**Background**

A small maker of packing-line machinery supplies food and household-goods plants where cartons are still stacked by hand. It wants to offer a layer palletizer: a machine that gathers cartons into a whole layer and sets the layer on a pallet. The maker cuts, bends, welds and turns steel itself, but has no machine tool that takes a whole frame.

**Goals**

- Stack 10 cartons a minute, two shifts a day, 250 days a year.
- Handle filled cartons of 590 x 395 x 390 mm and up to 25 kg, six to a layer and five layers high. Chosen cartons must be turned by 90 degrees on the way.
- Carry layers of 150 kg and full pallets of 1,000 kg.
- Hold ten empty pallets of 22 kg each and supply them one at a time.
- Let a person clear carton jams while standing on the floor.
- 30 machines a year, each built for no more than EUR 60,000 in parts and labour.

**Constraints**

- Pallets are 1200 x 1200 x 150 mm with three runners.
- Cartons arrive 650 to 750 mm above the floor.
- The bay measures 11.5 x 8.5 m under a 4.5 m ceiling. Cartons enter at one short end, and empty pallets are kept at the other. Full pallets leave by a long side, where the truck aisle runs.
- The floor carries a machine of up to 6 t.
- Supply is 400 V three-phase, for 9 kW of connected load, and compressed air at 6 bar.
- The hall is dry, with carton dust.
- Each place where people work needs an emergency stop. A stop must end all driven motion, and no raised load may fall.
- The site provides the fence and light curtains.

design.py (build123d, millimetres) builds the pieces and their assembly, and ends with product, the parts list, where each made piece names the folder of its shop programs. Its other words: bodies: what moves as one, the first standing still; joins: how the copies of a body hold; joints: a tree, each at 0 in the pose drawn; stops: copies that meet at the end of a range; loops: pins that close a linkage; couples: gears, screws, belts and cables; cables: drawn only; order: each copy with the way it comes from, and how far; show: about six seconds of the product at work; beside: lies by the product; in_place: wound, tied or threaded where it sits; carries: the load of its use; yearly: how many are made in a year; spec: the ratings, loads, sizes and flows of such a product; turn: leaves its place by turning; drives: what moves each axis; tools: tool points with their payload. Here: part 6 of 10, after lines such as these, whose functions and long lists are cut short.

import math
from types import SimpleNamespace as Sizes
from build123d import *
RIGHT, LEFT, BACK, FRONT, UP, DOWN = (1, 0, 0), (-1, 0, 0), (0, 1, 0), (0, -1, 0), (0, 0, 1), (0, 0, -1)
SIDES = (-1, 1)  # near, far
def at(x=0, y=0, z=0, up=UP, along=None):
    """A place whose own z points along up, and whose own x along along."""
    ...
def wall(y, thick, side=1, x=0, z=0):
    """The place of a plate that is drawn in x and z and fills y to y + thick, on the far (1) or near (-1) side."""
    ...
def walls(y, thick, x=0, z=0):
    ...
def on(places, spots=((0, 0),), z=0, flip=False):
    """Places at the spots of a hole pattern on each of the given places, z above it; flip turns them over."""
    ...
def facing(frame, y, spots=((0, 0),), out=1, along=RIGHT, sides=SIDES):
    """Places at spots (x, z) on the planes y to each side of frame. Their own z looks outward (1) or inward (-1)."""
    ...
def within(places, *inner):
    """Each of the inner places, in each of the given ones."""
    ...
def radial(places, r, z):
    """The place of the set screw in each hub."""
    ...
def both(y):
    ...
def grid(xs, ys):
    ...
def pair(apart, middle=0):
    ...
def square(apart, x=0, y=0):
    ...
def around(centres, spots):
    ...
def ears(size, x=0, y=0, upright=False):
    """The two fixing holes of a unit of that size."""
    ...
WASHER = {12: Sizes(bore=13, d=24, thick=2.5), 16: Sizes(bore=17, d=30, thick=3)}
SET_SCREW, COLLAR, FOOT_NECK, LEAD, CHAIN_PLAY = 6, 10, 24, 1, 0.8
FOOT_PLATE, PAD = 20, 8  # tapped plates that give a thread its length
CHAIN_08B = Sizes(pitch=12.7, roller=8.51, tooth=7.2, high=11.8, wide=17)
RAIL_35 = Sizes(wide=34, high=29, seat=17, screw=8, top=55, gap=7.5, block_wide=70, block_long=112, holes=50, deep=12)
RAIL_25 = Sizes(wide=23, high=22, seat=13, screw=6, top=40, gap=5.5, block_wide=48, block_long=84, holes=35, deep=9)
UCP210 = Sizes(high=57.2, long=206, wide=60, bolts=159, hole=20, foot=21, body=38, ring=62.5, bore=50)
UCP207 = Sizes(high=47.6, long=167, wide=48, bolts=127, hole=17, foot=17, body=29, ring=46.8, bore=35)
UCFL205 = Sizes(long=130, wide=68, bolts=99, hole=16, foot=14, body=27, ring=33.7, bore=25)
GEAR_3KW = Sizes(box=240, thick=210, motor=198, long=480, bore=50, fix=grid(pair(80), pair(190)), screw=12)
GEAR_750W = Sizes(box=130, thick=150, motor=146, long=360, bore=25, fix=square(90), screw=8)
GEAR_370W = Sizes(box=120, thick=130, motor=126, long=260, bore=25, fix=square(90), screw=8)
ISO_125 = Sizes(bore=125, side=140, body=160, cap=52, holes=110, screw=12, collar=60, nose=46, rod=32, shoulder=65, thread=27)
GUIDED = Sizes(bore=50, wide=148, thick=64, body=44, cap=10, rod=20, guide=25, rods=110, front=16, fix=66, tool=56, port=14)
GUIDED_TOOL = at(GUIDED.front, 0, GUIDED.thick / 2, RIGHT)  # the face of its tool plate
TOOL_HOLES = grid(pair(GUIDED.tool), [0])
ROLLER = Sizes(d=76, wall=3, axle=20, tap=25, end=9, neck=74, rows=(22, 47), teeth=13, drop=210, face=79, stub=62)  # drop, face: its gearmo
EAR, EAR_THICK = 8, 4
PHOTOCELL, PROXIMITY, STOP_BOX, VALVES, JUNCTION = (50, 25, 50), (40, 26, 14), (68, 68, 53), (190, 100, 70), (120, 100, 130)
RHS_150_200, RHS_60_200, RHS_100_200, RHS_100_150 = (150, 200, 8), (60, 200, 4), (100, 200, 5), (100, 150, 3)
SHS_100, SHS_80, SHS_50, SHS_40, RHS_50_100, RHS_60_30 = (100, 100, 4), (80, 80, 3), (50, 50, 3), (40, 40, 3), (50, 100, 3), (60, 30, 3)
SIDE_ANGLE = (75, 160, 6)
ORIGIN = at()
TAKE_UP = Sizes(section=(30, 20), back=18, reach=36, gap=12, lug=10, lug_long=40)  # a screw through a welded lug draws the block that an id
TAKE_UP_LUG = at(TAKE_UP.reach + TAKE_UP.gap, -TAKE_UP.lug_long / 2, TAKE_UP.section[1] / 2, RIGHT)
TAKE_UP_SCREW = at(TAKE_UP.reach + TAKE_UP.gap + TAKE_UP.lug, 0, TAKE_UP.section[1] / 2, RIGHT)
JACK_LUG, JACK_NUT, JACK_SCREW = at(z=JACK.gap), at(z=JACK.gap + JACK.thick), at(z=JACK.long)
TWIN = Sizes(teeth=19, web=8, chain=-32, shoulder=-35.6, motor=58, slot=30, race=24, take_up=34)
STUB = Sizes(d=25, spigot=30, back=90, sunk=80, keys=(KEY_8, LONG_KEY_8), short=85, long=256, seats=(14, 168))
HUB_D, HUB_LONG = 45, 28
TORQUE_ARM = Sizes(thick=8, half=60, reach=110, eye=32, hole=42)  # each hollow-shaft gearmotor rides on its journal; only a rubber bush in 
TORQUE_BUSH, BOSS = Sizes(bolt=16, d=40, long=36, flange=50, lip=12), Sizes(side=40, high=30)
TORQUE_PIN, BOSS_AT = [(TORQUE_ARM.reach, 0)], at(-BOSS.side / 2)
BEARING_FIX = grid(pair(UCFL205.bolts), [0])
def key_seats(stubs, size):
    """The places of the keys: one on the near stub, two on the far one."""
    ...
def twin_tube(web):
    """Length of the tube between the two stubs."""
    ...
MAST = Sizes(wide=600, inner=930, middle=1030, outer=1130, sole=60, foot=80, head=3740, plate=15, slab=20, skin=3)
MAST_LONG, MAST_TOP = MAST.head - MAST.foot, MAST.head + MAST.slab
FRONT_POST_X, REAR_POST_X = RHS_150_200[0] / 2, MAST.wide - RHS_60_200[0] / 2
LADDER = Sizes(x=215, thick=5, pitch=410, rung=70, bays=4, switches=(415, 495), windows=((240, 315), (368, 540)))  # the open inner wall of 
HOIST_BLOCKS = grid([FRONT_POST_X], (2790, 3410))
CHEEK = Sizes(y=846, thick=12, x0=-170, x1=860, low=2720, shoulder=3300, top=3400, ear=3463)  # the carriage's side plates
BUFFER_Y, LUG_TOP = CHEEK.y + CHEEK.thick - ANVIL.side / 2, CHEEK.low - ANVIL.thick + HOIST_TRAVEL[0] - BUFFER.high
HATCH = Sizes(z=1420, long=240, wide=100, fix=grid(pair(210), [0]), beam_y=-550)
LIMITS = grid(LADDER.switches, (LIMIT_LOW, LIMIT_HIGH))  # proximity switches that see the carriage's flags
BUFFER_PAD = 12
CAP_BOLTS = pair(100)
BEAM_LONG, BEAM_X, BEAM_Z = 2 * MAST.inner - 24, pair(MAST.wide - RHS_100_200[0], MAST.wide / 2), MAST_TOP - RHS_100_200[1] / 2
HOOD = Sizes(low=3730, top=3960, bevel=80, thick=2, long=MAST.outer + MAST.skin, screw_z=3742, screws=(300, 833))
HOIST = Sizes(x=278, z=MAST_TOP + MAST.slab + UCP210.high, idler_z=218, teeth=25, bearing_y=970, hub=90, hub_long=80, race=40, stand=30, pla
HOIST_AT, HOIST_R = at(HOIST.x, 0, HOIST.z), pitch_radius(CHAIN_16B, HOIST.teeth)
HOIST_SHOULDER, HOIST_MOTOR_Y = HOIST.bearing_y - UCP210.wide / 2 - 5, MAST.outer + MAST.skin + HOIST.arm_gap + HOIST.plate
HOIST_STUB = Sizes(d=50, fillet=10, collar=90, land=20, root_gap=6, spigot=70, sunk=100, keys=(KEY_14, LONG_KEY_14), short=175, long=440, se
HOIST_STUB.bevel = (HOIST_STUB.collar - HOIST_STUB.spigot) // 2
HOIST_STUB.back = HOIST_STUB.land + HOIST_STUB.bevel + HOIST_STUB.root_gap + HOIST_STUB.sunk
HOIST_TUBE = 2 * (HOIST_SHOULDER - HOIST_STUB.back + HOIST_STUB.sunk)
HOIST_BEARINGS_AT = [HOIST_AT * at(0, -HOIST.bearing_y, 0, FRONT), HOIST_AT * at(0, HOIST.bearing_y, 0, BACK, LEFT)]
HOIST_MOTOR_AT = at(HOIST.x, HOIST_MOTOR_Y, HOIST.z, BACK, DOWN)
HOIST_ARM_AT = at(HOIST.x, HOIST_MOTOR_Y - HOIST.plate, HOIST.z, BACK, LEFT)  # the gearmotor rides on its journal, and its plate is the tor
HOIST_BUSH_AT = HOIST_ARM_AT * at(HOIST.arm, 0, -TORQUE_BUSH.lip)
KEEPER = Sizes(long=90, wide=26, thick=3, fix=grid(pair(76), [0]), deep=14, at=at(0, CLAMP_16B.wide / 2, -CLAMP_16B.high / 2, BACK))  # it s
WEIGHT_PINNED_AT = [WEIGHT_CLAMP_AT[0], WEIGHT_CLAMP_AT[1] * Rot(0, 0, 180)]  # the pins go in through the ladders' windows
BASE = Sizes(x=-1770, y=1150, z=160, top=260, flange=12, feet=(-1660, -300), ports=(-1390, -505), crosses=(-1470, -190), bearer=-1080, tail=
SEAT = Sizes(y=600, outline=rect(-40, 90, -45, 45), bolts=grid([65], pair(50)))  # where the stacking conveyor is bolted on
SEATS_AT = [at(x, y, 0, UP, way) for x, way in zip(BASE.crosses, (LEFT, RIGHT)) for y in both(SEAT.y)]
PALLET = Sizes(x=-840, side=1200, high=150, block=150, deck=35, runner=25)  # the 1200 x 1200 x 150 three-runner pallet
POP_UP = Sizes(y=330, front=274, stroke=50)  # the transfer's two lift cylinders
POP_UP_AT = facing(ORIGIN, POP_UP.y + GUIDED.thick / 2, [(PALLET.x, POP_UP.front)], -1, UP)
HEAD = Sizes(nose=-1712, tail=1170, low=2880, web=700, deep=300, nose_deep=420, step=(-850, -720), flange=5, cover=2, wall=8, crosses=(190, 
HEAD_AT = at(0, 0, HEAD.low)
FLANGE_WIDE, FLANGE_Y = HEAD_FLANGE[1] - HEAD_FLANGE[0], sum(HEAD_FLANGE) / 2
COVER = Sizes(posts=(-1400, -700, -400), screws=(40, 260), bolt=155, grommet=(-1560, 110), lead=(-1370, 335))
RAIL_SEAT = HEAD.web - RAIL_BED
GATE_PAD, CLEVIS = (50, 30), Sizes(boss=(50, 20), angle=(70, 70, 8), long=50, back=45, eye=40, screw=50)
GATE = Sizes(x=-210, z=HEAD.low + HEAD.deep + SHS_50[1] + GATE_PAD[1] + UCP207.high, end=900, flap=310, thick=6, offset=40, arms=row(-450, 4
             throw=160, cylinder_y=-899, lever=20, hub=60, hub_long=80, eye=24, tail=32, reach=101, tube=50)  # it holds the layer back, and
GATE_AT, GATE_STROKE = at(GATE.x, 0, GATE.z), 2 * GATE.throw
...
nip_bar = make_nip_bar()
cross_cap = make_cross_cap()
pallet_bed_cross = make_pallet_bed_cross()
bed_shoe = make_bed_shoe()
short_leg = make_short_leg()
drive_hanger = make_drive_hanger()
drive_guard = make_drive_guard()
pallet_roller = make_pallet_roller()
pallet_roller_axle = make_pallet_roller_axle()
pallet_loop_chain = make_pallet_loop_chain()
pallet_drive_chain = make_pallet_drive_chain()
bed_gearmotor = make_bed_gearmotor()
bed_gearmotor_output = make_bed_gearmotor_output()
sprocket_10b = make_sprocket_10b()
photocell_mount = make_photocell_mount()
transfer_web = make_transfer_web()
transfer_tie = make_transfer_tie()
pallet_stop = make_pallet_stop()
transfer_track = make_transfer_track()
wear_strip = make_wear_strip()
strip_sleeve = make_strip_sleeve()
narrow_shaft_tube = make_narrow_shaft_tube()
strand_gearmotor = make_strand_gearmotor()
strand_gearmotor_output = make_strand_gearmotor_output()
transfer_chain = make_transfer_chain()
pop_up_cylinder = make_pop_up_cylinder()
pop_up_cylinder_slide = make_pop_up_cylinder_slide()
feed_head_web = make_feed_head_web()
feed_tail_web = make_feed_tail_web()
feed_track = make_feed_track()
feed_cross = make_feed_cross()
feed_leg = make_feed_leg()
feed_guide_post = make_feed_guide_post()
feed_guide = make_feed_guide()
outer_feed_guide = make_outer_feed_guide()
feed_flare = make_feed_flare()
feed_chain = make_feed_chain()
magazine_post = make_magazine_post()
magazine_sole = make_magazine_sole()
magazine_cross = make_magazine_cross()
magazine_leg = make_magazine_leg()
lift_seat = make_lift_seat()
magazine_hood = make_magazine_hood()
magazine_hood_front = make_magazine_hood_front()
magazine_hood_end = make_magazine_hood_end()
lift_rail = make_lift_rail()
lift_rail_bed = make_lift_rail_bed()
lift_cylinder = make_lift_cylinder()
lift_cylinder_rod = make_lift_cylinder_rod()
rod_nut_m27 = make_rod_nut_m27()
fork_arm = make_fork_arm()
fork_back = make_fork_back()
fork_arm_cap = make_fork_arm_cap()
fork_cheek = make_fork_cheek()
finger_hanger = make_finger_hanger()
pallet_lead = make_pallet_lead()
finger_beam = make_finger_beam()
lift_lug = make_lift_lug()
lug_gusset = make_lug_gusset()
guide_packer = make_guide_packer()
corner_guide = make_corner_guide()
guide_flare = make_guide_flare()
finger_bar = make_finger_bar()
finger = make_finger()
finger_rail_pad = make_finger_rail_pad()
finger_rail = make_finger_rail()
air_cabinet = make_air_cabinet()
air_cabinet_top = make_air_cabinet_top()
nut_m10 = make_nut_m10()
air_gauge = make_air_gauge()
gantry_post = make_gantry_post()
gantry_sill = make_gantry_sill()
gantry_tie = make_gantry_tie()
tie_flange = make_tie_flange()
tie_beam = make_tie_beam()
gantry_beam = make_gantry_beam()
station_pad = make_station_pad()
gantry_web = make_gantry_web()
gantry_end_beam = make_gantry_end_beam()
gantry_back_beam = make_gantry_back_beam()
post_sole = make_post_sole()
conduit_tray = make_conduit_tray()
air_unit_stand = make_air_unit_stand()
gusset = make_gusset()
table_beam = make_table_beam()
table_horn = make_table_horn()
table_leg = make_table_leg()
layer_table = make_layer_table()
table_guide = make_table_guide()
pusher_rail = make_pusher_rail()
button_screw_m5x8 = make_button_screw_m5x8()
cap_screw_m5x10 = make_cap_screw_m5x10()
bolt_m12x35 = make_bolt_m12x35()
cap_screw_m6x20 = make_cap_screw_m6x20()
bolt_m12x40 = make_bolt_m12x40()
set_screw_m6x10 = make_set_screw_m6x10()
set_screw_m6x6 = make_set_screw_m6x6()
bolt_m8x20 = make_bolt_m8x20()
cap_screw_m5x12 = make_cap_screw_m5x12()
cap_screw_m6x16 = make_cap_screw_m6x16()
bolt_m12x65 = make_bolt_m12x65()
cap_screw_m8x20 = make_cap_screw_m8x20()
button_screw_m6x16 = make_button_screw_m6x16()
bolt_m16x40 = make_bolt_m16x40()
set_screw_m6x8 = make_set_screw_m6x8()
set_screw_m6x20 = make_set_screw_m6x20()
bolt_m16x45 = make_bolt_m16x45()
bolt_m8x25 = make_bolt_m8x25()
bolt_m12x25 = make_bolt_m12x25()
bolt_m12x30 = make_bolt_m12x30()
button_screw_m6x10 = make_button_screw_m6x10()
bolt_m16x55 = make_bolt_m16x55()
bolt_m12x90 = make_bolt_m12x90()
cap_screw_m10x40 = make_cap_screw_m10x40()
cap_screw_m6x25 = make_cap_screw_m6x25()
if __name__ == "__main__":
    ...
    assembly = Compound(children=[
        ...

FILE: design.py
        *[place * cap_screw_m5x10 for place in on(HEAD_AT, ears(VALVES, HEAD_UNITS_X, -FLANGE_Y) + ears(JUNCTION, HEAD_UNITS_X, FLANGE_Y), HEAD.deep + EAR_THICK)],  # Cap screw M5x10
        *[place * stack_photocell for place in on(HEAD_AT, grid(HEAD_EYES, [-FLANGE_Y - EYE_OUT]), flip=True)],  # Stack photocell
        *[place * cap_screw_m5x10 for place in on(HEAD_AT, around(grid(HEAD_EYES, [-FLANGE_Y - EYE_OUT]), ears(PHOTOCELL)), -EAR_THICK, flip=True)],  # Cap screw M5x10

        *[place * photocell for place in facing(HEAD_AT, HEAD.web, [GAP_EYE.spot], -1, UP, [1])],  # Photocell
        *[place * cap_screw_m5x10 for place in facing(HEAD_AT, HEAD.web - EAR_THICK, ears(PHOTOCELL, *GAP_EYE.spot, upright=True), -1, sides=[1])],  # Cap screw M5x10
        # Gate
        GATE_AT * at(0, -GATE_TUBE / 2, 0, UP, BACK) * gate_shaft,  # Gate shaft-1
        *[place * gate_stub for place in GATE_STUBS_AT],  # Gate stub
        *[at(GATE.x, y + GATE.arm / 2, GATE.z, FRONT) * gate_arm for y in GATE.arms],  # Gate arm
        at(GATE.x, 0, GATE.z - GATE.offset) * gate_flap,  # Gate flap-1
        *[place * gate_bearing for place in GATE_BEARINGS_AT],  # Gate bearing
        *[place * gate_bearing_ring for place in GATE_BEARINGS_AT],  # Gate bearing ring
        *[place * set_screw_m6x6 for place in radial(GATE_BEARINGS_AT, UCP207.bore / 2 + 6, (UCP207.body + COLLAR) / 2)],  # Set screw M6x6
        at(GATE.x, GATE_LEVER_Y + GATE.lever, GATE.z, FRONT, (1, 0, -1)) * gate_lever,  # Gate lever-1
        GATE_HUB_AT * gate_hub,  # Gate hub-1
        key_seats(GATE_STUBS_AT, GATE_STUB)[0] * key_10,  # Key 10-1
        GATE_HUB_AT * at(0, GATE_STUB.d / 2 + 10, GATE.hub_long / 4, BACK) * set_screw_m6x10,  # Set screw M6x10-3
        *[place * washer_m12 for place in on(GATE_AT, grid(pair(UCP207.bolts), both(FLANGE_Y)), UCP207.foot - UCP207.high)],  # Washer M12
        *[place * bolt_m12x40 for place in on(GATE_AT, grid(pair(UCP207.bolts), both(FLANGE_Y)), UCP207.foot - UCP207.high + WASHER[12].thick)],  # Bolt M12x40
        wall(CHEEK.y + HEAD.cover, GATE_BRACKET, -1, 0, HEAD.low) * gate_bracket,  # Gate bracket-1
        CLEVIS_AT * at(-CLEVIS.long / 2) * clevis_boss,  # Clevis boss-1
        CLEVIS_AT * at(-CLEVIS.back, CLEVIS.long / 2, CLEVIS.angle[0], RIGHT, FRONT) * clevis_cheek,  # Clevis cheek-1
        *[place * bolt_m8x20 for place in facing(HEAD_AT, CHEEK.y + HEAD.cover + GATE_BRACKET, grid(COVER.posts[1:], [COVER.bolt]), sides=[-1])],  # Bolt M8x20
        GATE_CYLINDER_AT * gate_cylinder,  # Gate cylinder-1
        GATE_CYLINDER_AT * at(0, 0, GATE_STROKE) * gate_cylinder_rod,  # Gate cylinder rod-1
        CLEVIS_AT * at(0, 0, CLEVIS.boss[1]) * pivot_screw,  # Pivot screw-1
        at(GATE_PIN[0], GATE_LEVER_Y, GATE_PIN[2], FRONT) * eye_screw,  # Eye screw-1
        *[place * cap_screw_m8x20 for place in facing(ORIGIN, CHEEK.y, around(HOIST_BLOCKS, square(RAIL_35.holes)), -1)],  # Cap screw M8x20
        # Top beam and hoist drive
        *[at(x, -BEAM_LONG / 2, BEAM_Z, UP, BACK) * top_beam for x in BEAM_X],  # Top beam
        *[place * beam_end_cap for place in facing(ORIGIN, BEAM_LONG / 2, grid(BEAM_X, [BEAM_Z]))],  # Beam end cap
        at(MAST.wide / 2, 0, BEAM_Z - 88) * soffit,  # Soffit-1
        *[place * bearing_deck for place in [at(0, -MAST.middle, MAST_TOP + MAST.slab, DOWN), at(0, MAST.middle, MAST_TOP)]],  # Bearing deck
        HOIST_BUSH_AT * at(z=-MAST.slab) * torque_lug,  # Torque lug-1
        *[at(BEAM_X[0], y, BEAM_Z - RHS_100_200[1] / 2, DOWN) * buffer_pad for y in both(BUFFER_Y)],  # Buffer pad
        *[at(BEAM_X[0], y, BEAM_Z - RHS_100_200[1] / 2 - BUFFER_PAD, DOWN) * buffer for y in both(BUFFER_Y)],  # Buffer
        at(0, HATCH.beam_y, BEAM_Z, LEFT) * beam_hatch,  # Beam hatch-1
        *[place * button_screw_m5x8 for place in on(at(0, HATCH.beam_y, BEAM_Z, LEFT), HATCH.fix, 2)],  # Button screw M5x8
        *[place * bolt_m16x40 for place in on(ORIGIN, around(grid((FRONT_POST_X, REAR_POST_X), both(MAST.middle)), grid([0], CAP_BOLTS)), MAST_TOP + MAST.slab)],  # Bolt M16x40
        HOIST_AT * at(0, -HOIST_TUBE / 2, 0, UP, BACK) * hoist_tube,  # Hoist tube-1
        *[place * hoist_short_stub for place in facing(HOIST_AT, HOIST_SHOULDER, sides=[-1])],  # Hoist short stub
        *[place * hoist_long_stub for place in facing(HOIST_AT, HOIST_SHOULDER, sides=[1])],  # Hoist long stub
        *[place * hoist_bearing for place in HOIST_BEARINGS_AT],  # Hoist bearing
        *[place * hoist_bearing_ring for place in HOIST_BEARINGS_AT],  # Hoist bearing ring
        *[place * set_screw_m6x8 for place in radial(HOIST_BEARINGS_AT, UCP210.bore / 2 + 8, (UCP210.body + COLLAR) / 2)],  # Set screw M6x8
        *[place * key_14 for place in key_seats(facing(HOIST_AT, HOIST_SHOULDER), HOIST_STUB)[:2]],  # Key 14
        key_seats(facing(HOIST_AT, HOIST_SHOULDER), HOIST_STUB)[2] * long_key_14,  # Long key 14-1
        *[place * hoist_sprocket for place in facing(HOIST_AT, MAST.middle)],  # Hoist sprocket
        *[place * set_screw_m6x20 for place in radial(facing(HOIST_AT, MAST.middle), HOIST.hub / 2, HOIST.hub_long / 2)],  # Set screw M6x20
        *[place * washer_m16 for place in on(HOIST_AT, grid(pair(UCP210.bolts), both(HOIST.bearing_y)), UCP210.foot - UCP210.high)],  # Washer M16
        *[place * bolt_m16x45 for place in on(HOIST_AT, grid(pair(UCP210.bolts), both(HOIST.bearing_y)), UCP210.foot - UCP210.high + WASHER[16].thick)],  # Bolt M16x45
        HOIST_MOTOR_AT * hoist_gearmotor,  # Hoist gearmotor-1
        at(HOIST.x, HOIST_MOTOR_Y, HOIST.z, BACK) * hoist_gearmotor_output,  # Hoist gearmotor output-1
        HOIST_ARM_AT * hoist_motor_plate,  # Hoist motor plate-1
        HOIST_BUSH_AT * torque_bush,  # Torque bush-2
        HOIST_BUSH_AT * at(z=TORQUE_BUSH.long) * bolt_m16x55,  # Bolt M16x55-2
        *[place * set_screw_m6x8 for place in radial(facing(HOIST_AT, HOIST_MOTOR_Y, sides=[1]), HOIST_STUB.d / 2 + 8, GEAR_3KW.thick + COLLAR / 2)],  # Set screw M6x8
        *[place * bolt_m12x35 for place in on(HOIST_MOTOR_AT, GEAR_3KW.fix, -HOIST.plate, flip=True)],  # Bolt M12x35
        *[at(HOIST.x, y, HOIST.z, FRONT, DOWN) * hoist_chain for y in both(MAST.middle)],  # Hoist chain
        *[place * pin_keeper for place in within(WEIGHT_PINNED_AT + CARRIAGE_CLAMP_AT, KEEPER.at)],  # Pin keeper
        *[place * cap_screw_m5x10 for place in on(within(WEIGHT_PINNED_AT + CARRIAGE_CLAMP_AT, KEEPER.at), KEEPER.fix, KEEPER.thick)],  # Cap screw M5x10
        *[place * proximity_switch for place in facing(ORIGIN, MAST.inner - LADDER.thick, LIMITS, -1, sides=[1])],  # Proximity switch
        *[place * cap_screw_m5x10 for place in facing(ORIGIN, MAST.inner - LADDER.thick - EAR_THICK, around(LIMITS, ears(PROXIMITY)), -1, sides=[1])],  # Cap screw M5x10
        *[at(MAST.wide / 2, y, HOOD.low, UP, BACK) * hood for y in (-HOOD.long, 0)],  # Hood
        at(MAST.wide / 2, -HOOD.long, HOOD.low, FRONT) * hood_end,  # Hood end-1
        *[at(x, side * y, HOOD.screw_z, way) * button_screw_m5x8 for x, way in ((-HOOD.thick, LEFT), (MAST.wide + HOOD.thick, RIGHT)) for side, y in grid(SIDES, HOOD.screws)],  # Button screw M5x8
        # Chain transfer
        *[place * pop_up_cylinder for place in POP_UP_AT],  # Pop up cylinder
        *[place * pop_up_cylinder_slide for place in POP_UP_AT],  # Pop up cylinder slide
        *[place * bolt_m8x25 for place in on(POP_UP_AT, guided_fix(POP_UP.stroke), -12, flip=True)],  # Bolt M8x25
        *[at(PALLET.x - STRAND.web, y, POP_UP.front + GUIDED.front) * transfer_tie for y in both(POP_UP.y)],  # Transfer tie
        *[place * transfer_web for place in within([TRANSFER_AT], *walls(STRAND.web, TWIN.web))],  # Transfer web
        *[place * transfer_track for place in within(TRANSFER_STRIPS_AT, UNDER_STRIP)],  # Transfer track
        *[place * wear_strip for place in TRANSFER_STRIPS_AT],  # Wear strip
        *[place * strip_sleeve for place in on(TRANSFER_STRIPS_AT, WEAR_STRIP.screws)],  # Strip sleeve
        *[place * cap_screw_m6x20 for place in on(TRANSFER_STRIPS_AT, WEAR_STRIP.screws, WEAR_STRIP.floor + WEAR_STRIP.lip + WEAR_STRIP.rim)],  # Cap screw M6x20
        *[place * pallet_stop for place in within([TRANSFER_AT], *walls(STRAND.web, TWIN.web, TRANSFER.idler + 45, TRANSFER.rise + FEED.top))],  # Pallet stop
        *[place * bolt_m12x40 for place in facing(TRANSFER_AT, STRAND.web, BEARING_FIX, -1)],  # Bolt M12x40
        TRANSFER_AT * at(0, -twin_tube(STRAND.web) / 2, 0, UP, BACK) * narrow_shaft_tube,  # Narrow shaft tube-1
        *[place * short_stub for place in facing(TRANSFER_AT, STRAND.web + TWIN.shoulder, sides=[-1])],  # Short stub
        *[place * long_stub for place in facing(TRANSFER_AT, STRAND.web + TWIN.shoulder, sides=[1])],  # Long stub
        *[place * key_8 for place in key_seats(facing(TRANSFER_AT, STRAND.web + TWIN.shoulder), STUB)[:2]],  # Key 8
        *[place * sprocket_08b for place in facing(TRANSFER_AT, STRAND.web + TWIN.chain)],  # Sprocket 08B
        *[place * set_screw_m6x10 for place in radial(facing(TRANSFER_AT, STRAND.web + TWIN.chain), HUB_D / 2, HUB_LONG / 2)],  # Set screw M6x10
        *[place * flange_bearing for place in facing(TRANSFER_AT, STRAND.web + TWIN.web)],  # Flange bearing
        *[place * flange_bearing_ring for place in facing(TRANSFER_AT, STRAND.web + TWIN.web)],  # Flange bearing ring
        *[place * washer_m12 for place in facing(TRANSFER_AT, STRAND.web + TWIN.web + UCFL205.foot, BEARING_FIX)],  # Washer M12
        *[place * nyloc_nut_m12 for place in facing(TRANSFER_AT, STRAND.web + TWIN.web + UCFL205.foot + WASHER[12].thick, BEARING_FIX)],  # Nyloc nut M12
        *[place * set_screw_m6x6 for place in radial(facing(TRANSFER_AT, STRAND.web + TWIN.web, along=RIGHT), STUB.d / 2 + 6, UCFL205.body + COLLAR / 2)],  # Set screw M6x6
        key_seats(facing(TRANSFER_AT, STRAND.web + TWIN.shoulder), STUB)[2] * long_key_8,  # Long key 8-2
        *[place * strand_gearmotor for place in facing(TRANSFER_AT, STRAND.web + TWIN.motor, along=LEFT, sides=[1])],  # Strand gearmotor
        *[place * strand_gearmotor_output for place in facing(TRANSFER_AT, STRAND.web + TWIN.motor, sides=[1])],  # Strand gearmotor output
        *[place * motor_bracket for place in facing(TRANSFER_AT, STRAND.web + TWIN.motor - TORQUE_ARM.thick, sides=[1])],  # Motor bracket
        *[place * bolt_m8x20 for place in on(facing(TRANSFER_AT, STRAND.web + TWIN.motor, along=LEFT, sides=[1]), GEAR_750W.fix, -TORQUE_ARM.thick, flip=True)],  # Bolt M8x20
        *[place * tapped_boss for place in within(facing(TRANSFER_AT, STRAND.web + TWIN.web, TORQUE_PIN, sides=[1]), BOSS_AT)],  # Tapped boss
        *[place * torque_bush for place in facing(TRANSFER_AT, STRAND.web + TWIN.web + BOSS.high, TORQUE_PIN, sides=[1])],  # Torque bush
        *[place * bolt_m16x55 for place in facing(TRANSFER_AT, STRAND.web + TWIN.web + BOSS.high + TORQUE_BUSH.long, TORQUE_PIN, sides=[1])],  # Bolt M16x55
        *[place * set_screw_m6x6 for place in radial(facing(TRANSFER_AT, STRAND.web + TWIN.motor, sides=[1]), STUB.d / 2 + 6, GEAR_370W.thick + COLLAR / 2)],  # Set screw M6x6
        *[place * idler_08b for place in facing(TRANSFER_AT, STRAND.web + TWIN.chain, TRANSFER_IDLERS, -1)],  # Idler 08B
        *[place * idler_08b_ring for place in facing(TRANSFER_AT, STRAND.web + TWIN.chain, TRANSFER_IDLERS, -1)],  # Idler 08B ring
        *[place * bolt_m12x65 for place in facing(TRANSFER_AT, STRAND.web + TWIN.chain - idler_top(CHAIN_08B), TRANSFER_IDLERS, -1)],  # Bolt M12x65
        *[place * washer_m12 for place in facing(TRANSFER_AT, STRAND.web + TWIN.web, TRANSFER_IDLERS)],  # Washer M12
        *[place * nyloc_nut_m12 for place in facing(TRANSFER_AT, STRAND.web + TWIN.web + WASHER[12].thick, TRANSFER_IDLERS)],  # Nyloc nut M12
        *[place * idler_08b for place in facing(TRANSFER_AT, STRAND.web + TWIN.chain, TRANSFER_SNUB, -1)],  # Idler 08B
        *[place * idler_08b_ring for place in facing(TRANSFER_AT, STRAND.web + TWIN.chain, TRANSFER_SNUB, -1)],  # Idler 08B ring
        *[place * bolt_m12x90 for place in facing(TRANSFER_AT, STRAND.web + TWIN.chain - idler_top(CHAIN_08B), TRANSFER_SNUB, -1)],  # Bolt M12x90
        *[place * take_up_lug for place in within(TRANSFER_TAKE_UPS, TAKE_UP_LUG)],  # Take up lug
        *[place * take_up_block for place in TRANSFER_TAKE_UPS],  # Take up block
        *[place * cap_screw_m10x40 for place in within(TRANSFER_TAKE_UPS, TAKE_UP_SCREW)],  # Cap screw M10x40
        *[place * washer_m12 for place in on(TRANSFER_TAKE_UPS, z=TAKE_UP.section[1])],  # Washer M12
        *[place * nyloc_nut_m12 for place in on(TRANSFER_TAKE_UPS, z=TAKE_UP.section[1] + WASHER[12].thick)],  # Nyloc nut M12
        *[TRANSFER_AT * at(0, y, 0, FRONT) * transfer_chain for y in both(STRAND.web + TWIN.chain)],  # Transfer chain
        *[place * bolt_m8x25 for place in on(within(POP_UP_AT, GUIDED_TOOL), TOOL_HOLES, TRANSFER.tie[1])],  # Bolt M8x25
        # Stacking conveyor
        *[at(x, -PALLET_SPAN / 2, PALLET_AXLES - CROSS_DROP, UP, BACK) * pallet_bed_cross for x in BASE.crosses],  # Pallet bed cross
        *[place * stack_side for place in STACK_BED.sides],  # Stack side
        *[place * cross_cap for place in facing(STACK_BED.at, PALLET_SPAN / 2, [(x - PALLET.x, 0) for x in BASE.crosses], along=DOWN)],  # Cross cap
        STACK_BED.hanger * drive_hanger,  # Drive hanger-1
        *[place * bed_shoe for place in on(SEATS_AT, z=BASE.top)],  # Bed shoe
        STACK_BED.motor * bed_gearmotor,  # Bed gearmotor-1
        STACK_BED.motor * bed_gearmotor_output,  # Bed gearmotor output-1
        *[place * jack_lug for place in within(STACK_BED.jack, JACK_LUG)],  # Jack lug
        *[place * lock_nut_m12 for place in within(STACK_BED.jack, JACK_NUT)],  # Lock nut M12
        *[place * bolt_m12x65 for place in within(STACK_BED.jack, JACK_SCREW)],  # Bolt M12x65
        *[place * bolt_m8x20 for place in on(STACK_BED.motor, GEAR_750W.fix, -HANGER.thick, flip=True)],  # Bolt M8x20
        STACK_BED.wheel * sprocket_10b,  # Sprocket 10B-1
        *[place * set_screw_m6x10 for place in radial([STACK_BED.wheel], HUB_D / 2, HUB_LONG / 2)],  # Set screw M6x10
        *[place * pallet_roller for place in STACK_BED.rollers],  # Pallet roller
        *[place * pallet_roller_axle for place in STACK_BED.rollers],  # Pallet roller axle
        *[place * bolt_m12x25 for place in facing(STACK_BED.at, STACK_BED.span / 2 + SIDE_ANGLE[2], grid(STACK_BED.xs, [0]))],  # Bolt M12x25
        STACK_BED.drive_chain * pallet_drive_chain,  # Pallet drive chain-1
        *[place * pallet_loop_chain for place in STACK_BED.loops],  # Pallet loop chain
        STACK_BED.guard * drive_guard,  # Drive guard-1
        *[place * button_screw_m5x8 for place in STACK_BED.guard_screws],  # Button screw M5x8
        EYE_MOUNTS_AT[0] * photocell_mount,  # Photocell mount-1
        *[place * button_screw_m6x16 for place in on(EYE_MOUNTS_AT[0], EYE_MOUNT.fix, EYE_MOUNT.thick)],  # Button screw M6x16
        EYE_MOUNTS_AT[0] * at(*EYE_MOUNT.eye, 0, DOWN, BACK) * photocell,  # Photocell-2
        *[place * cap_screw_m5x12 for place in on(EYE_MOUNTS_AT[0], ears(PHOTOCELL, *EYE_MOUNT.eye, upright=True), -EAR_THICK, flip=True)],  # Cap screw M5x12
        *[place * bolt_m12x25 for place in on(SEATS_AT, SEAT.bolts, CROSS_LOW)],  # Bolt M12x25
        # Exit conveyor
        *[EXIT_BED.at * at(x, -PALLET_SPAN / 2, -CROSS_DROP, UP, BACK) * pallet_bed_cross for x in EXIT_CROSSES],  # Pallet bed cross
        *[place * exit_side for place in EXIT_BED.sides],  # Exit side
        *[place * cross_cap for place in facing(EXIT_BED.at, PALLET_SPAN / 2, grid(EXIT_CROSSES, [0]), along=DOWN)],  # Cross cap
        EXIT_BED.at * at(EXIT_STOP.x, EXIT_STOP.y, EXIT_STOP.z, UP, BACK) * exit_stop,  # Exit stop-1
        EXIT_BED.at * at(EXIT_BED.xs[0], ROLLER.neck - PALLET_SPAN / 2, SIDE_RISE - NIP_BAR.section[1], UP, BACK) * nip_bar,  # Nip bar-1
        EXIT_BED.hanger * drive_hanger,  # Drive hanger-2
        *[at(x, y, LEG_FOOT, BACK, UP) * short_leg for x, y in EXIT_LEGS],  # Short leg
        *[place * foot_plate for place in on(ORIGIN, EXIT_LEGS, LEG_FOOT, flip=True)],  # Foot plate
        *[place * lock_nut_m16 for place in on(ORIGIN, EXIT_LEGS, LEG_FOOT - FOOT_PLATE, flip=True)],  # Lock nut M16
        *[place * foot for place in on(ORIGIN, EXIT_LEGS)],  # Foot
        *[EXIT_BED.at * at(EXIT_STOP.x, EXIT_STOP.y + y, EXIT_STOP.z, way) * tube_plug_80 for y, way in ((0, FRONT), (EXIT_STOP.long, BACK))],  # Tube plug 80
        EXIT_BED.motor * bed_gearmotor,  # Bed gearmotor-2
        EXIT_BED.motor * bed_gearmotor_output,  # Bed gearmotor output-2
        *[place * jack_lug for place in within(EXIT_BED.jack, JACK_LUG)],  # Jack lug
        *[place * lock_nut_m12 for place in within(EXIT_BED.jack, JACK_NUT)],  # Lock nut M12
        *[place * bolt_m12x65 for place in within(EXIT_BED.jack, JACK_SCREW)],  # Bolt M12x65
        *[place * bolt_m8x20 for place in on(EXIT_BED.motor, GEAR_750W.fix, -HANGER.thick, flip=True)],  # Bolt M8x20
        EXIT_BED.wheel * sprocket_10b,  # Sprocket 10B-2
        *[place * set_screw_m6x10 for place in radial([EXIT_BED.wheel], HUB_D / 2, HUB_LONG / 2)],  # Set screw M6x10
        *[place * pallet_roller for place in EXIT_BED.rollers],  # Pallet roller
        *[place * pallet_roller_axle for place in EXIT_BED.rollers],  # Pallet roller axle
        *[place * bolt_m12x25 for place in facing(EXIT_BED.at, EXIT_BED.span / 2 + SIDE_ANGLE[2], grid(EXIT_BED.xs, [0]))],  # Bolt M12x25
        EXIT_BED.drive_chain * pallet_drive_chain,  # Pallet drive chain-2
        *[place * pallet_loop_chain for place in EXIT_BED.loops],  # Pallet loop chain
        EXIT_BED.guard * drive_guard,  # Drive guard-2
        *[place * button_screw_m5x8 for place in EXIT_BED.guard_screws],  # Button screw M5x8
        EYE_MOUNTS_AT[1] * photocell_mount,  # Photocell mount-2
        *[place * button_screw_m6x16 for place in on(EYE_MOUNTS_AT[1], EYE_MOUNT.fix, EYE_MOUNT.thick)],  # Button screw M6x16
        EYE_MOUNTS_AT[1] * at(*EYE_MOUNT.eye, 0, DOWN, BACK) * photocell,  # Photocell-3
        *[place * cap_screw_m5x12 for place in on(EYE_MOUNTS_AT[1], ears(PHOTOCELL, *EYE_MOUNT.eye, upright=True), -EAR_THICK, flip=True)],  # Cap screw M5x12
        # Pallet dispenser
        *[MAGAZINE_AT * at(MAGAZINE.x, -MAGAZINE.inner, z, UP, BACK) * magazine_cross for z in (LEG_FOOT + SHS_100[1] / 2, MAGAZINE.top + 100)],  # Magazine cross
        *[MAGAZINE_AT * at(MAGAZINE.x, side * MAGAZINE_POST_Y, LEG_FOOT, (side, 0, 0), UP) * magazine_post for side in SIDES],  # Magazine post
        *[place * magazine_leg for place in on(MAGAZINE_AT, grid([-MAGAZINE.leg], both(MAGAZINE_POST_Y)), LEG_FOOT + SHS_100[1] / 2)],  # Magazine leg
        MAGAZINE_AT * at(MAGAZINE.cylinder_x, 0, LIFT_SEAT - MAGAZINE.seat) * lift_seat,  # Lift seat-1
        *[place * magazine_sole for place in on(ORIGIN, MAGAZINE_FEET[2:], LEG_FOOT, flip=True)],  # Magazine sole
        *[place * foot_plate for place in on(ORIGIN, MAGAZINE_FEET[:2], LEG_FOOT, flip=True)],  # Foot plate
        *[place * lock_nut_m16 for place in on(ORIGIN, MAGAZINE_FEET, LEG_FOOT - FOOT_PLATE, flip=True)],  # Lock nut M16
        *[place * foot for place in on(ORIGIN, MAGAZINE_FEET)],  # Foot
        *[MAGAZINE_AT * at(-MAGAZINE.leg, y, LEG_FOOT + SHS_100[1] / 2, LEFT) * tube_plug_100 for y in both(MAGAZINE_POST_Y)],  # Tube plug 100
        *[place * lift_rail for place in facing(MAGAZINE_AT, FORK_SEAT, [(MAGAZINE.x, LIFT_RAIL.z)], -1, UP)],  # Lift rail
        *[place * lift_rail_bed for place in facing(MAGAZINE_AT, MAGAZINE.inner, [(MAGAZINE.x, LIFT_RAIL.z)], -1, UP)],  # Lift rail bed
        *[place * cap_screw_m6x25 for place in facing(MAGAZINE_AT * at(MAGAZINE.x, 0, LIFT_RAIL.z), FORK_SEAT - RAIL_25.seat, grid([0], LIFT_RAIL.screws), -1)],  # Cap screw M6x25
        *[place * block_25 for place in facing(MAGAZINE_AT, FORK_SEAT, FORK.blocks, -1, UP)[::2]],  # Block 25
        *[place * block_25 for place in facing(MAGAZINE_AT, FORK_SEAT, FORK.blocks, -1, UP)[1::2]],  # Block 25
        LIFT_AT * lift_cylinder,  # Lift cylinder-1
        LIFT_AT * at(0, 0, MAGAZINE.out) * lift_cylinder_rod,  # Lift cylinder rod-1
        *[place * bolt_m12x30 for place in on(MAGAZINE_AT, square(ISO_125.holes, MAGAZINE.cylinder_x), LIFT_SEAT - MAGAZINE.seat, flip=True)],  # Bolt M12x30
        MAGAZINE_AT * at(MAGAZINE.cylinder_x, 0, LIFT_LUG_Z - MAGAZINE.nut) * rod_nut_m27,  # Rod nut M27-1
        MAGAZINE_AT * at(FORK_BACK - RHS_100_150[0] / 2, RHS_100_150[0] / 2 - FORK.y, FORK.z, UP, BACK) * fork_back,  # Fork back-1
        *[place * fork_arm for place in on(MAGAZINE_AT, grid([FORK.x0], both(FORK.y)), FORK.z)],  # Fork arm
        *[MAGAZINE_AT * at(x, y, FORK.z, way) * fork_arm_cap for x, way in ((FORK.x0, LEFT), (FORK.x1, RIGHT)) for y in both(FORK.y)],  # Fork arm cap
        *[place * fork_cheek for place in within([MAGAZINE_AT], *walls(FORK_SIDE, FORK.cheek, 0, FORK.low))],  # Fork cheek
        *[place * finger_hanger for place in within([MAGAZINE_AT], *walls(FORK_SIDE, FORK.cheek, FORK.hanger_x, FORK.low))],  # Finger hanger
        *[place * finger_beam for place in [MAGAZINE_AT * at(FORK.beam_x, -FORK.beam_y, FORK.low, DOWN), MAGAZINE_AT * at(FORK.beam_x, FORK.beam_y, FORK.low - FORK.beam[1])]],  # Finger beam
        *[place * finger_rail_pad for place in on(within(FINGER_AT, *FINGER_RAILS), z=-FINGER_RAIL.pad[1])],  # Finger rail pad
        *[place * finger_rail for place in within(FINGER_AT, *FINGER_RAILS)],  # Finger rail
        *[place * cap_screw_m6x25 for place in on(within(FINGER_AT, *FINGER_RAILS), grid(FINGER_RAIL.screws, [0]), RAIL_25.seat)],  # Cap screw M6x25
        *[place * pallet_lead for place in within([MAGAZINE_AT], *walls(FORK_SIDE, FORK.cheek, FORK.hanger_x, FORK.low - FORK.beam[1]))],  # Pallet lead
        MAGAZINE_AT * at(MAGAZINE.cylinder_x, 0, LIFT_LUG_Z) * lift_lug,  # Lift lug-1
        *[place * lug_gusset for place in within([MAGAZINE_AT], *walls(100, FORK.cheek, FORK_BACK, LIFT_LUG_Z))],  # Lug gusset
        *[place * guide_packer for place in facing(MAGAZINE_AT, CORNER.y + CORNER.thick, [(CORNER.x - CORNER.leg, CORNER.low + 40)])],  # Guide packer
        *[place * corner_guide for place in CORNERS_AT],  # Corner guide
        *[place * guide_flare for place in within(CORNERS_AT, at(CORNER.long, 6, 0, RIGHT), at(CORNER.long, 0, CORNER.leg, RIGHT, DOWN))],  # Guide flare
        *[place * guided_cylinder for place in FINGER_AT],  # Guided cylinder
        *[place * guided_cylinder_slide for place in FINGER_AT],  # Guided cylinder slide
        *[place * bolt_m8x25 for place in on(FINGER_AT, guided_fix(FINGER.stroke), -FORK.beam[1], flip=True)],  # Bolt M8x25
        FINGER_AT[0] * GUIDED_TOOL * finger_bar,  # Finger bar-1
        *[place * finger for place in on(FINGER_AT[0], grid([0], pair(FINGER.apart)), FINGER_LOW)],  # Finger

        *[place * block_25 for place in within([FINGER_AT[0]], *FINGER_BLOCKS)],  # Block 25
        *[place * cap_screw_m6x20 for place in on(within([FINGER_AT[0]], *FINGER_BLOCKS), square(RAIL_25.holes), RAIL_25.top + FINGER.thick)],  # Cap screw M6x20
        *[place * bolt_m8x20 for place in on(FINGER_AT[0] * GUIDED_TOOL, TOOL_HOLES, FINGER.bar)],  # Bolt M8x20
        FINGER_AT[1] * GUIDED_TOOL * finger_bar,  # Finger bar-2
        *[place * finger for place in on(FINGER_AT[1], grid([0], pair(FINGER.apart)), FINGER_LOW)],  # Finger
        *[place * block_25 for place in within([FINGER_AT[1]], *FINGER_BLOCKS)],  # Block 25
        *[place * cap_screw_m6x20 for place in on(within([FINGER_AT[1]], *FINGER_BLOCKS), square(RAIL_25.holes), RAIL_25.top + FINGER.thick)],  # Cap screw M6x20
        *[place * bolt_m8x20 for place in on(FINGER_AT[1] * GUIDED_TOOL, TOOL_HOLES, FINGER.bar)],  # Bolt M8x20
        *[place * cap_screw_m6x16 for place in facing(MAGAZINE_AT, FORK_SIDE, around(FORK.blocks, square(RAIL_25.holes)), -1)],  # Cap screw M6x16
        *[MAGAZINE_AT * at(MAGAZINE.x, y, MAGAZINE.top, UP, BACK) * magazine_hood for y in (-MAGAZINE_HOOD_Y, 0)],  # Magazine hood
        MAGAZINE_AT * at(MAGAZINE.x - RHS_100_200[1] / 2 - 2, 0, MAGAZINE.top, RIGHT) * magazine_hood_front,  # Magazine hood front-1
        *[place * magazine_hood_end for place in within([MAGAZINE_AT], *walls(MAGAZINE_HOOD_Y, 2, MAGAZINE.x, MAGAZINE.top))],  # Magazine hood end
        *[MAGAZINE_AT * at(MAGAZINE.x + side * (RHS_100_200[1] / 2 + 2), y, MAGAZINE.top + 30, (side, 0, 0)) * button_screw_m6x10 for side, y in grid(SIDES, both(MAGAZINE_POST_Y))],  # Button screw M6x10
        AIR_BOX_AT * air_cabinet,  # Air cabinet-1
        AIR_BOX_AT * at(AIR_BOX.high, 0, 0, RIGHT) * air_cabinet_top,  # Air cabinet top-1
        PALLET_VALVES_AT * at(0, 0, -PAD) * valve_pad,  # Valve pad-1
        PALLET_VALVES_AT * valve_island,  # Valve island-2
        *[place * cap_screw_m5x10 for place in on(PALLET_VALVES_AT, ears(VALVES), EAR_THICK)],  # Cap screw M5x10
        AIR_BOX_AT * at(*AIR_BOX.gauge, 0, DOWN) * air_gauge,  # Air gauge-1
        AIR_BOX_AT * at(*AIR_BOX.gauge, 3) * nut_m10,  # Nut M10-1
        *[AIR_BOX_AT * at(z, 3 - AIR_BOX.wide / 2, 50, BACK) * button_screw_m6x10 for z in AIR_BOX.screws],  # Button screw M6x10
        # Pallet feed chains
        *[FEED_AT * at(x, -FEED.guide_y - SHS_40[0] / 2, FEED.low - SHS_80[1] / 2, UP, BACK) * feed_cross for x in FEED.crosses],  # Feed cross
        *[place * feed_head_web for place in within([FEED_AT], *walls(STRAND.web, TWIN.web))],  # Feed head web
        *[place * feed_tail_web for place in within([FEED_AT], *walls(STRAND.web, TWIN.web))],  # Feed tail web
        *[place * feed_track for place in within(within([FEED_TRACK_AT], *STRIP_PAIR), UNDER_STRIP)],  # Feed track
        *[place * wear_strip for place in FEED_STRIPS_AT],  # Wear strip
        *[place * strip_sleeve for place in on(FEED_STRIPS_AT, WEAR_STRIP.screws)],  # Strip sleeve
        *[place * cap_screw_m6x20 for place in on(FEED_STRIPS_AT, WEAR_STRIP.screws, WEAR_STRIP.floor + WEAR_STRIP.lip + WEAR_STRIP.rim)],  # Cap screw M6x20
        *[place * eye_pad for place in on(FEED_EYES_AT, z=-PAD)],  # Eye pad
        *[place * photocell for place in FEED_EYES_AT],  # Photocell
        *[place * cap_screw_m5x10 for place in on(FEED_EYES_AT, ears(PHOTOCELL), EAR_THICK)],  # Cap screw M5x10
        *[FEED_AT * at(x, FEED.guide_y, FEED.low, BACK, UP) * feed_guide_post for x in FEED.crosses[1:]],  # Feed guide post
        FEED_AT * at(FEED.guide_x, FEED.guide_y, FEED.low + 110) * feed_guide,  # Feed guide-1
        *[FEED_AT * at(x, -FEED.guide_y, FEED.low, BACK, UP) * feed_guide_post for x in FEED.crosses[1:]],  # Feed guide post
        FEED_AT * at(FEED.guide_x, -FEED.guide_y, FEED.low + 110) * outer_feed_guide,  # Outer feed guide-1
        FEED_AT * at(FEED.guide_x, -FEED.guide_y, FEED.low + 110 + SHS_40[1] / 2) * feed_flare,  # Feed flare-1
        *[at(x, y, LEG_FOOT, BACK, UP) * feed_leg for x, y in FEED_LEGS],  # Feed leg
        *[place * foot_plate for place in on(ORIGIN, FEED_LEGS, LEG_FOOT, flip=True)],  # Foot plate
        *[place * lock_nut_m16 for place in on(ORIGIN, FEED_LEGS, LEG_FOOT - FOOT_PLATE, flip=True)],  # Lock nut M16
        *[place * foot for place in on(ORIGIN, FEED_LEGS)],  # Foot
        *[place * tube_plug_80 for place in facing(FEED_AT, FEED.guide_y + SHS_40[0] / 2, grid(FEED.crosses, [FEED.low - SHS_80[1] / 2]))],  # Tube plug 80
        *[FEED_AT * at(FEED.guide_x + x, FEED.guide_y, FEED.low + 110, way) * tube_plug_40 for x, way in ((0, LEFT), (FEED.guide_long, RIGHT))],  # Tube plug 40
        *[FEED_AT * at(FEED.guide_x + x, -FEED.guide_y, FEED.low + 110, way) * tube_plug_40 for x, way in ((0, LEFT), (FEED.guide_long, RIGHT))],  # Tube plug 40
        *[place * bolt_m12x40 for place in facing(FEED_AT, STRAND.web, BEARING_FIX, -1)],  # Bolt M12x40
        FEED_AT * at(0, -twin_tube(STRAND.web) / 2, 0, UP, BACK) * narrow_shaft_tube,  # Narrow shaft tube-2
        *[place * short_stub for place in facing(FEED_AT, STRAND.web + TWIN.shoulder, sides=[-1])],  # Short stub
        *[place * long_stub for place in facing(FEED_AT, STRAND.web + TWIN.shoulder, sides=[1])],  # Long stub
        *[place * key_8 for place in key_seats(facing(FEED_AT, STRAND.web + TWIN.shoulder), STUB)[:2]],  # Key 8
        *[place * sprocket_08b for place in facing(FEED_AT, STRAND.web + TWIN.chain)],  # Sprocket 08B
        *[place * set_screw_m6x10 for place in radial(facing(FEED_AT, STRAND.web + TWIN.chain), HUB_D / 2, HUB_LONG / 2)],  # Set screw M6x10
        *[place * flange_bearing for place in facing(FEED_AT, STRAND.web + TWIN.web)],  # Flange bearing
        *[place * flange_bearing_ring for place in facing(FEED_AT, STRAND.web + TWIN.web)],  # Flange bearing ring
        *[place * washer_m12 for place in facing(FEED_AT, STRAND.web + TWIN.web + UCFL205.foot, BEARING_FIX)],  # Washer M12
        *[place * nyloc_nut_m12 for place in facing(FEED_AT, STRAND.web + TWIN.web + UCFL205.foot + WASHER[12].thick, BEARING_FIX)],  # Nyloc nut M12
        *[place * set_screw_m6x6 for place in radial(facing(FEED_AT, STRAND.web + TWIN.web, along=RIGHT), STUB.d / 2 + 6, UCFL205.body + COLLAR / 2)],  # Set screw M6x6
        key_seats(facing(FEED_AT, STRAND.web + TWIN.shoulder), STUB)[2] * long_key_8,  # Long key 8-3
        *[place * strand_gearmotor for place in facing(FEED_AT, STRAND.web + TWIN.motor, along=DOWN, sides=[1])],  # Strand gearmotor
        *[place * strand_gearmotor_output for place in facing(FEED_AT, STRAND.web + TWIN.motor, sides=[1])],  # Strand gearmotor output
        *[place * motor_bracket for place in facing(FEED_AT, STRAND.web + TWIN.motor - TORQUE_ARM.thick, sides=[1])],  # Motor bracket
        *[place * bolt_m8x20 for place in on(facing(FEED_AT, STRAND.web + TWIN.motor, along=DOWN, sides=[1]), GEAR_750W.fix, -TORQUE_ARM.thick, flip=True)],  # Bolt M8x20
        *[place * tapped_boss for place in within(facing(FEED_AT, STRAND.web + TWIN.web, TORQUE_PIN, sides=[1]), BOSS_AT)],  # Tapped boss
        *[place * torque_bush for place in facing(FEED_AT, STRAND.web + TWIN.web + BOSS.high, TORQUE_PIN, sides=[1])],  # Torque bush
        *[place * bolt_m16x55 for place in facing(FEED_AT, STRAND.web + TWIN.web + BOSS.high + TORQUE_BUSH.long, TORQUE_PIN, sides=[1])],  # Bolt M16x55
        *[place * set_screw_m6x6 for place in radial(facing(FEED_AT, STRAND.web + TWIN.motor, sides=[1]), STUB.d / 2 + 6, GEAR_370W.thick + COLLAR / 2)],  # Set screw M6x6
        *[place * idler_08b for place in facing(FEED_AT, STRAND.web + TWIN.chain, FEED_IDLER, -1)],  # Idler 08B
        *[place * idler_08b_ring for place in facing(FEED_AT, STRAND.web + TWIN.chain, FEED_IDLER, -1)],  # Idler 08B ring
        *[place * bolt_m12x90 for place in facing(FEED_AT, STRAND.web + TWIN.chain - idler_top(CHAIN_08B), FEED_IDLER, -1)],  # Bolt M12x90
        *[place * take_up_lug for place in within(FEED_TAKE_UPS, TAKE_UP_LUG)],  # Take up lug
        *[place * take_up_block for place in FEED_TAKE_UPS],  # Take up block
        *[place * cap_screw_m10x40 for place in within(FEED_TAKE_UPS, TAKE_UP_SCREW)],  # Cap screw M10x40
        *[place * washer_m12 for place in facing(FEED_AT, STRAND.web + TWIN.web + TAKE_UP.section[1], FEED_IDLER)],  # Washer M12
        *[place * nyloc_nut_m12 for place in facing(FEED_AT, STRAND.web + TWIN.web + TAKE_UP.section[1] + WASHER[12].thick, FEED_IDLER)],  # Nyloc nut M12
        *[FEED_AT * at(0, y, 0, FRONT) * feed_chain for y in both(STRAND.web + TWIN.chain)],  # Feed chain
        # Pusher frame and layer table
        *[at(x, y, LEG_FOOT, BACK, UP) * gantry_post for x, y in GANTRY_FEET],  # Gantry post
        *[place * gantry_sill for place in on(ORIGIN, grid([GANTRY.posts[0] + 50], both(GANTRY.y)), LEG_FOOT + 80)],  # Gantry sill
        *[at(TIE.x, side * BASE.tail_y, BASE.z, (0, 0, -side), (TIE.run.X, -side * TIE.run.Y, 0)) * tie_beam for side in SIDES],  # Tie beam
        *[place * tie_flange for place in on(TIES_AT, z=TIE.tapped)],  # Tie flange
        *[place * bolt_m12x25 for place in on(TIES_AT, TIE.bolts, TIE.tapped + TIE.plain)],  # Bolt M12x25
        *[place * tapped_boss for place in within(ROW_TIES_AT, BOSS_AT)],  # Tapped boss
        *[at(x, 50 - GANTRY.y, LEG_FOOT + 80, UP, BACK) * gantry_tie for x in GANTRY.posts],  # Gantry tie
        *[at(TABLE.leg, y, LEG_FOOT + 130, BACK, UP) * table_leg for y in both(GANTRY.y - 10)],  # Table leg
        *[place * table_beam for place in on(ORIGIN, grid([GANTRY.posts[0] + 50], both(GANTRY.y - 10)), TABLE_BEAM_Z)],  # Table beam
        *[at(x, 50 - GANTRY.y, TABLE_BEAM_Z, UP, BACK) * gantry_tie for x in TABLE.ribs],  # Gantry tie
        *[place * table_horn for place in on(ORIGIN, grid([TABLE.x0 + 10], TABLE.horns), TABLE_BEAM_Z)],  # Table horn
        at(0, 0, TABLE.top - TABLE.thick) * layer_table,  # Layer table-1
        *[place * table_guide for place in walls(TABLE.guide, 4, 0, TABLE.top)],  # Table guide
        *[place * gantry_beam for place in on(GANTRY_AT, grid([GANTRY.beam[0]], both(GANTRY.y)))],  # Gantry beam
        *[at(GANTRY.posts[0] + 50, y - 3, GANTRY_LOW, BACK) * gusset for y in both(GANTRY.y)],  # Gusset
        *[at(GANTRY.posts[1] - 50, y + 3, GANTRY_LOW, FRONT, LEFT) * gusset for y in both(GANTRY.y)],  # Gusset
        *[place * gantry_web for place in walls(HEAD.web, TWIN.web, 0, GANTRY.z)],  # Gantry web
        at(GANTRY.x0 + 25, -HEAD.web, GANTRY.z, UP, BACK) * gantry_end_beam,  # Gantry end beam-1
        at(GANTRY.x1 + 25, -HEAD.web - TWIN.web, GANTRY.z, UP, BACK) * gantry_back_beam,  # Gantry back beam-1
        at(TRAY.x, GANTRY.y + 50 + TRAY.section[0] / 2, TRAY.z) * conduit_tray,  # Conduit tray-1
        AIR_UNIT_AT * at(0, 0, -AIR_STAND) * air_unit_stand,  # Air unit stand-1
        GANTRY_VALVES_AT * at(0, 0, -PAD) * valve_pad,  # Valve pad-2
        STOP_AT * at(0, 0, -PAD) * station_pad,  # Station pad-1
        *[place * post_sole for place in on(ORIGIN, GANTRY_FEET, LEG_FOOT, flip=True)],  # Post sole
        *[place * lock_nut_m16 for place in on(ORIGIN, GANTRY_FEET, LEG_FOOT - FOOT_PLATE, flip=True)],  # Lock nut M16
        *[place * foot for place in on(ORIGIN, GANTRY_FEET)],  # Foot
        *[GANTRY_AT * at(x, y, 0, way) * tube_plug_100x150 for x, way in zip(GANTRY.beam, (LEFT, RIGHT)) for y in both(GANTRY.y)],  # Tube plug 100x150
        *[place * tube_plug_50x100 for place in facing(GANTRY_AT, HEAD.web + TWIN.web, [(GANTRY.x1 + 25, 0)])],  # Tube plug 50x100
        *[at(TABLE.leg + 40, y, TABLE_BEAM_Z, RIGHT) * tube_plug_80 for y in both(GANTRY.y - 10)],  # Tube plug 80
        *[at(TABLE.x0 + 10, y, TABLE_BEAM_Z, LEFT) * tube_plug_80 for y in TABLE.horns],  # Tube plug 80
        *[place * pusher_rail for place in facing(GANTRY_AT, RAIL_SEAT, [(PUSHER_RAIL.x, 0)], -1)],  # Pusher rail
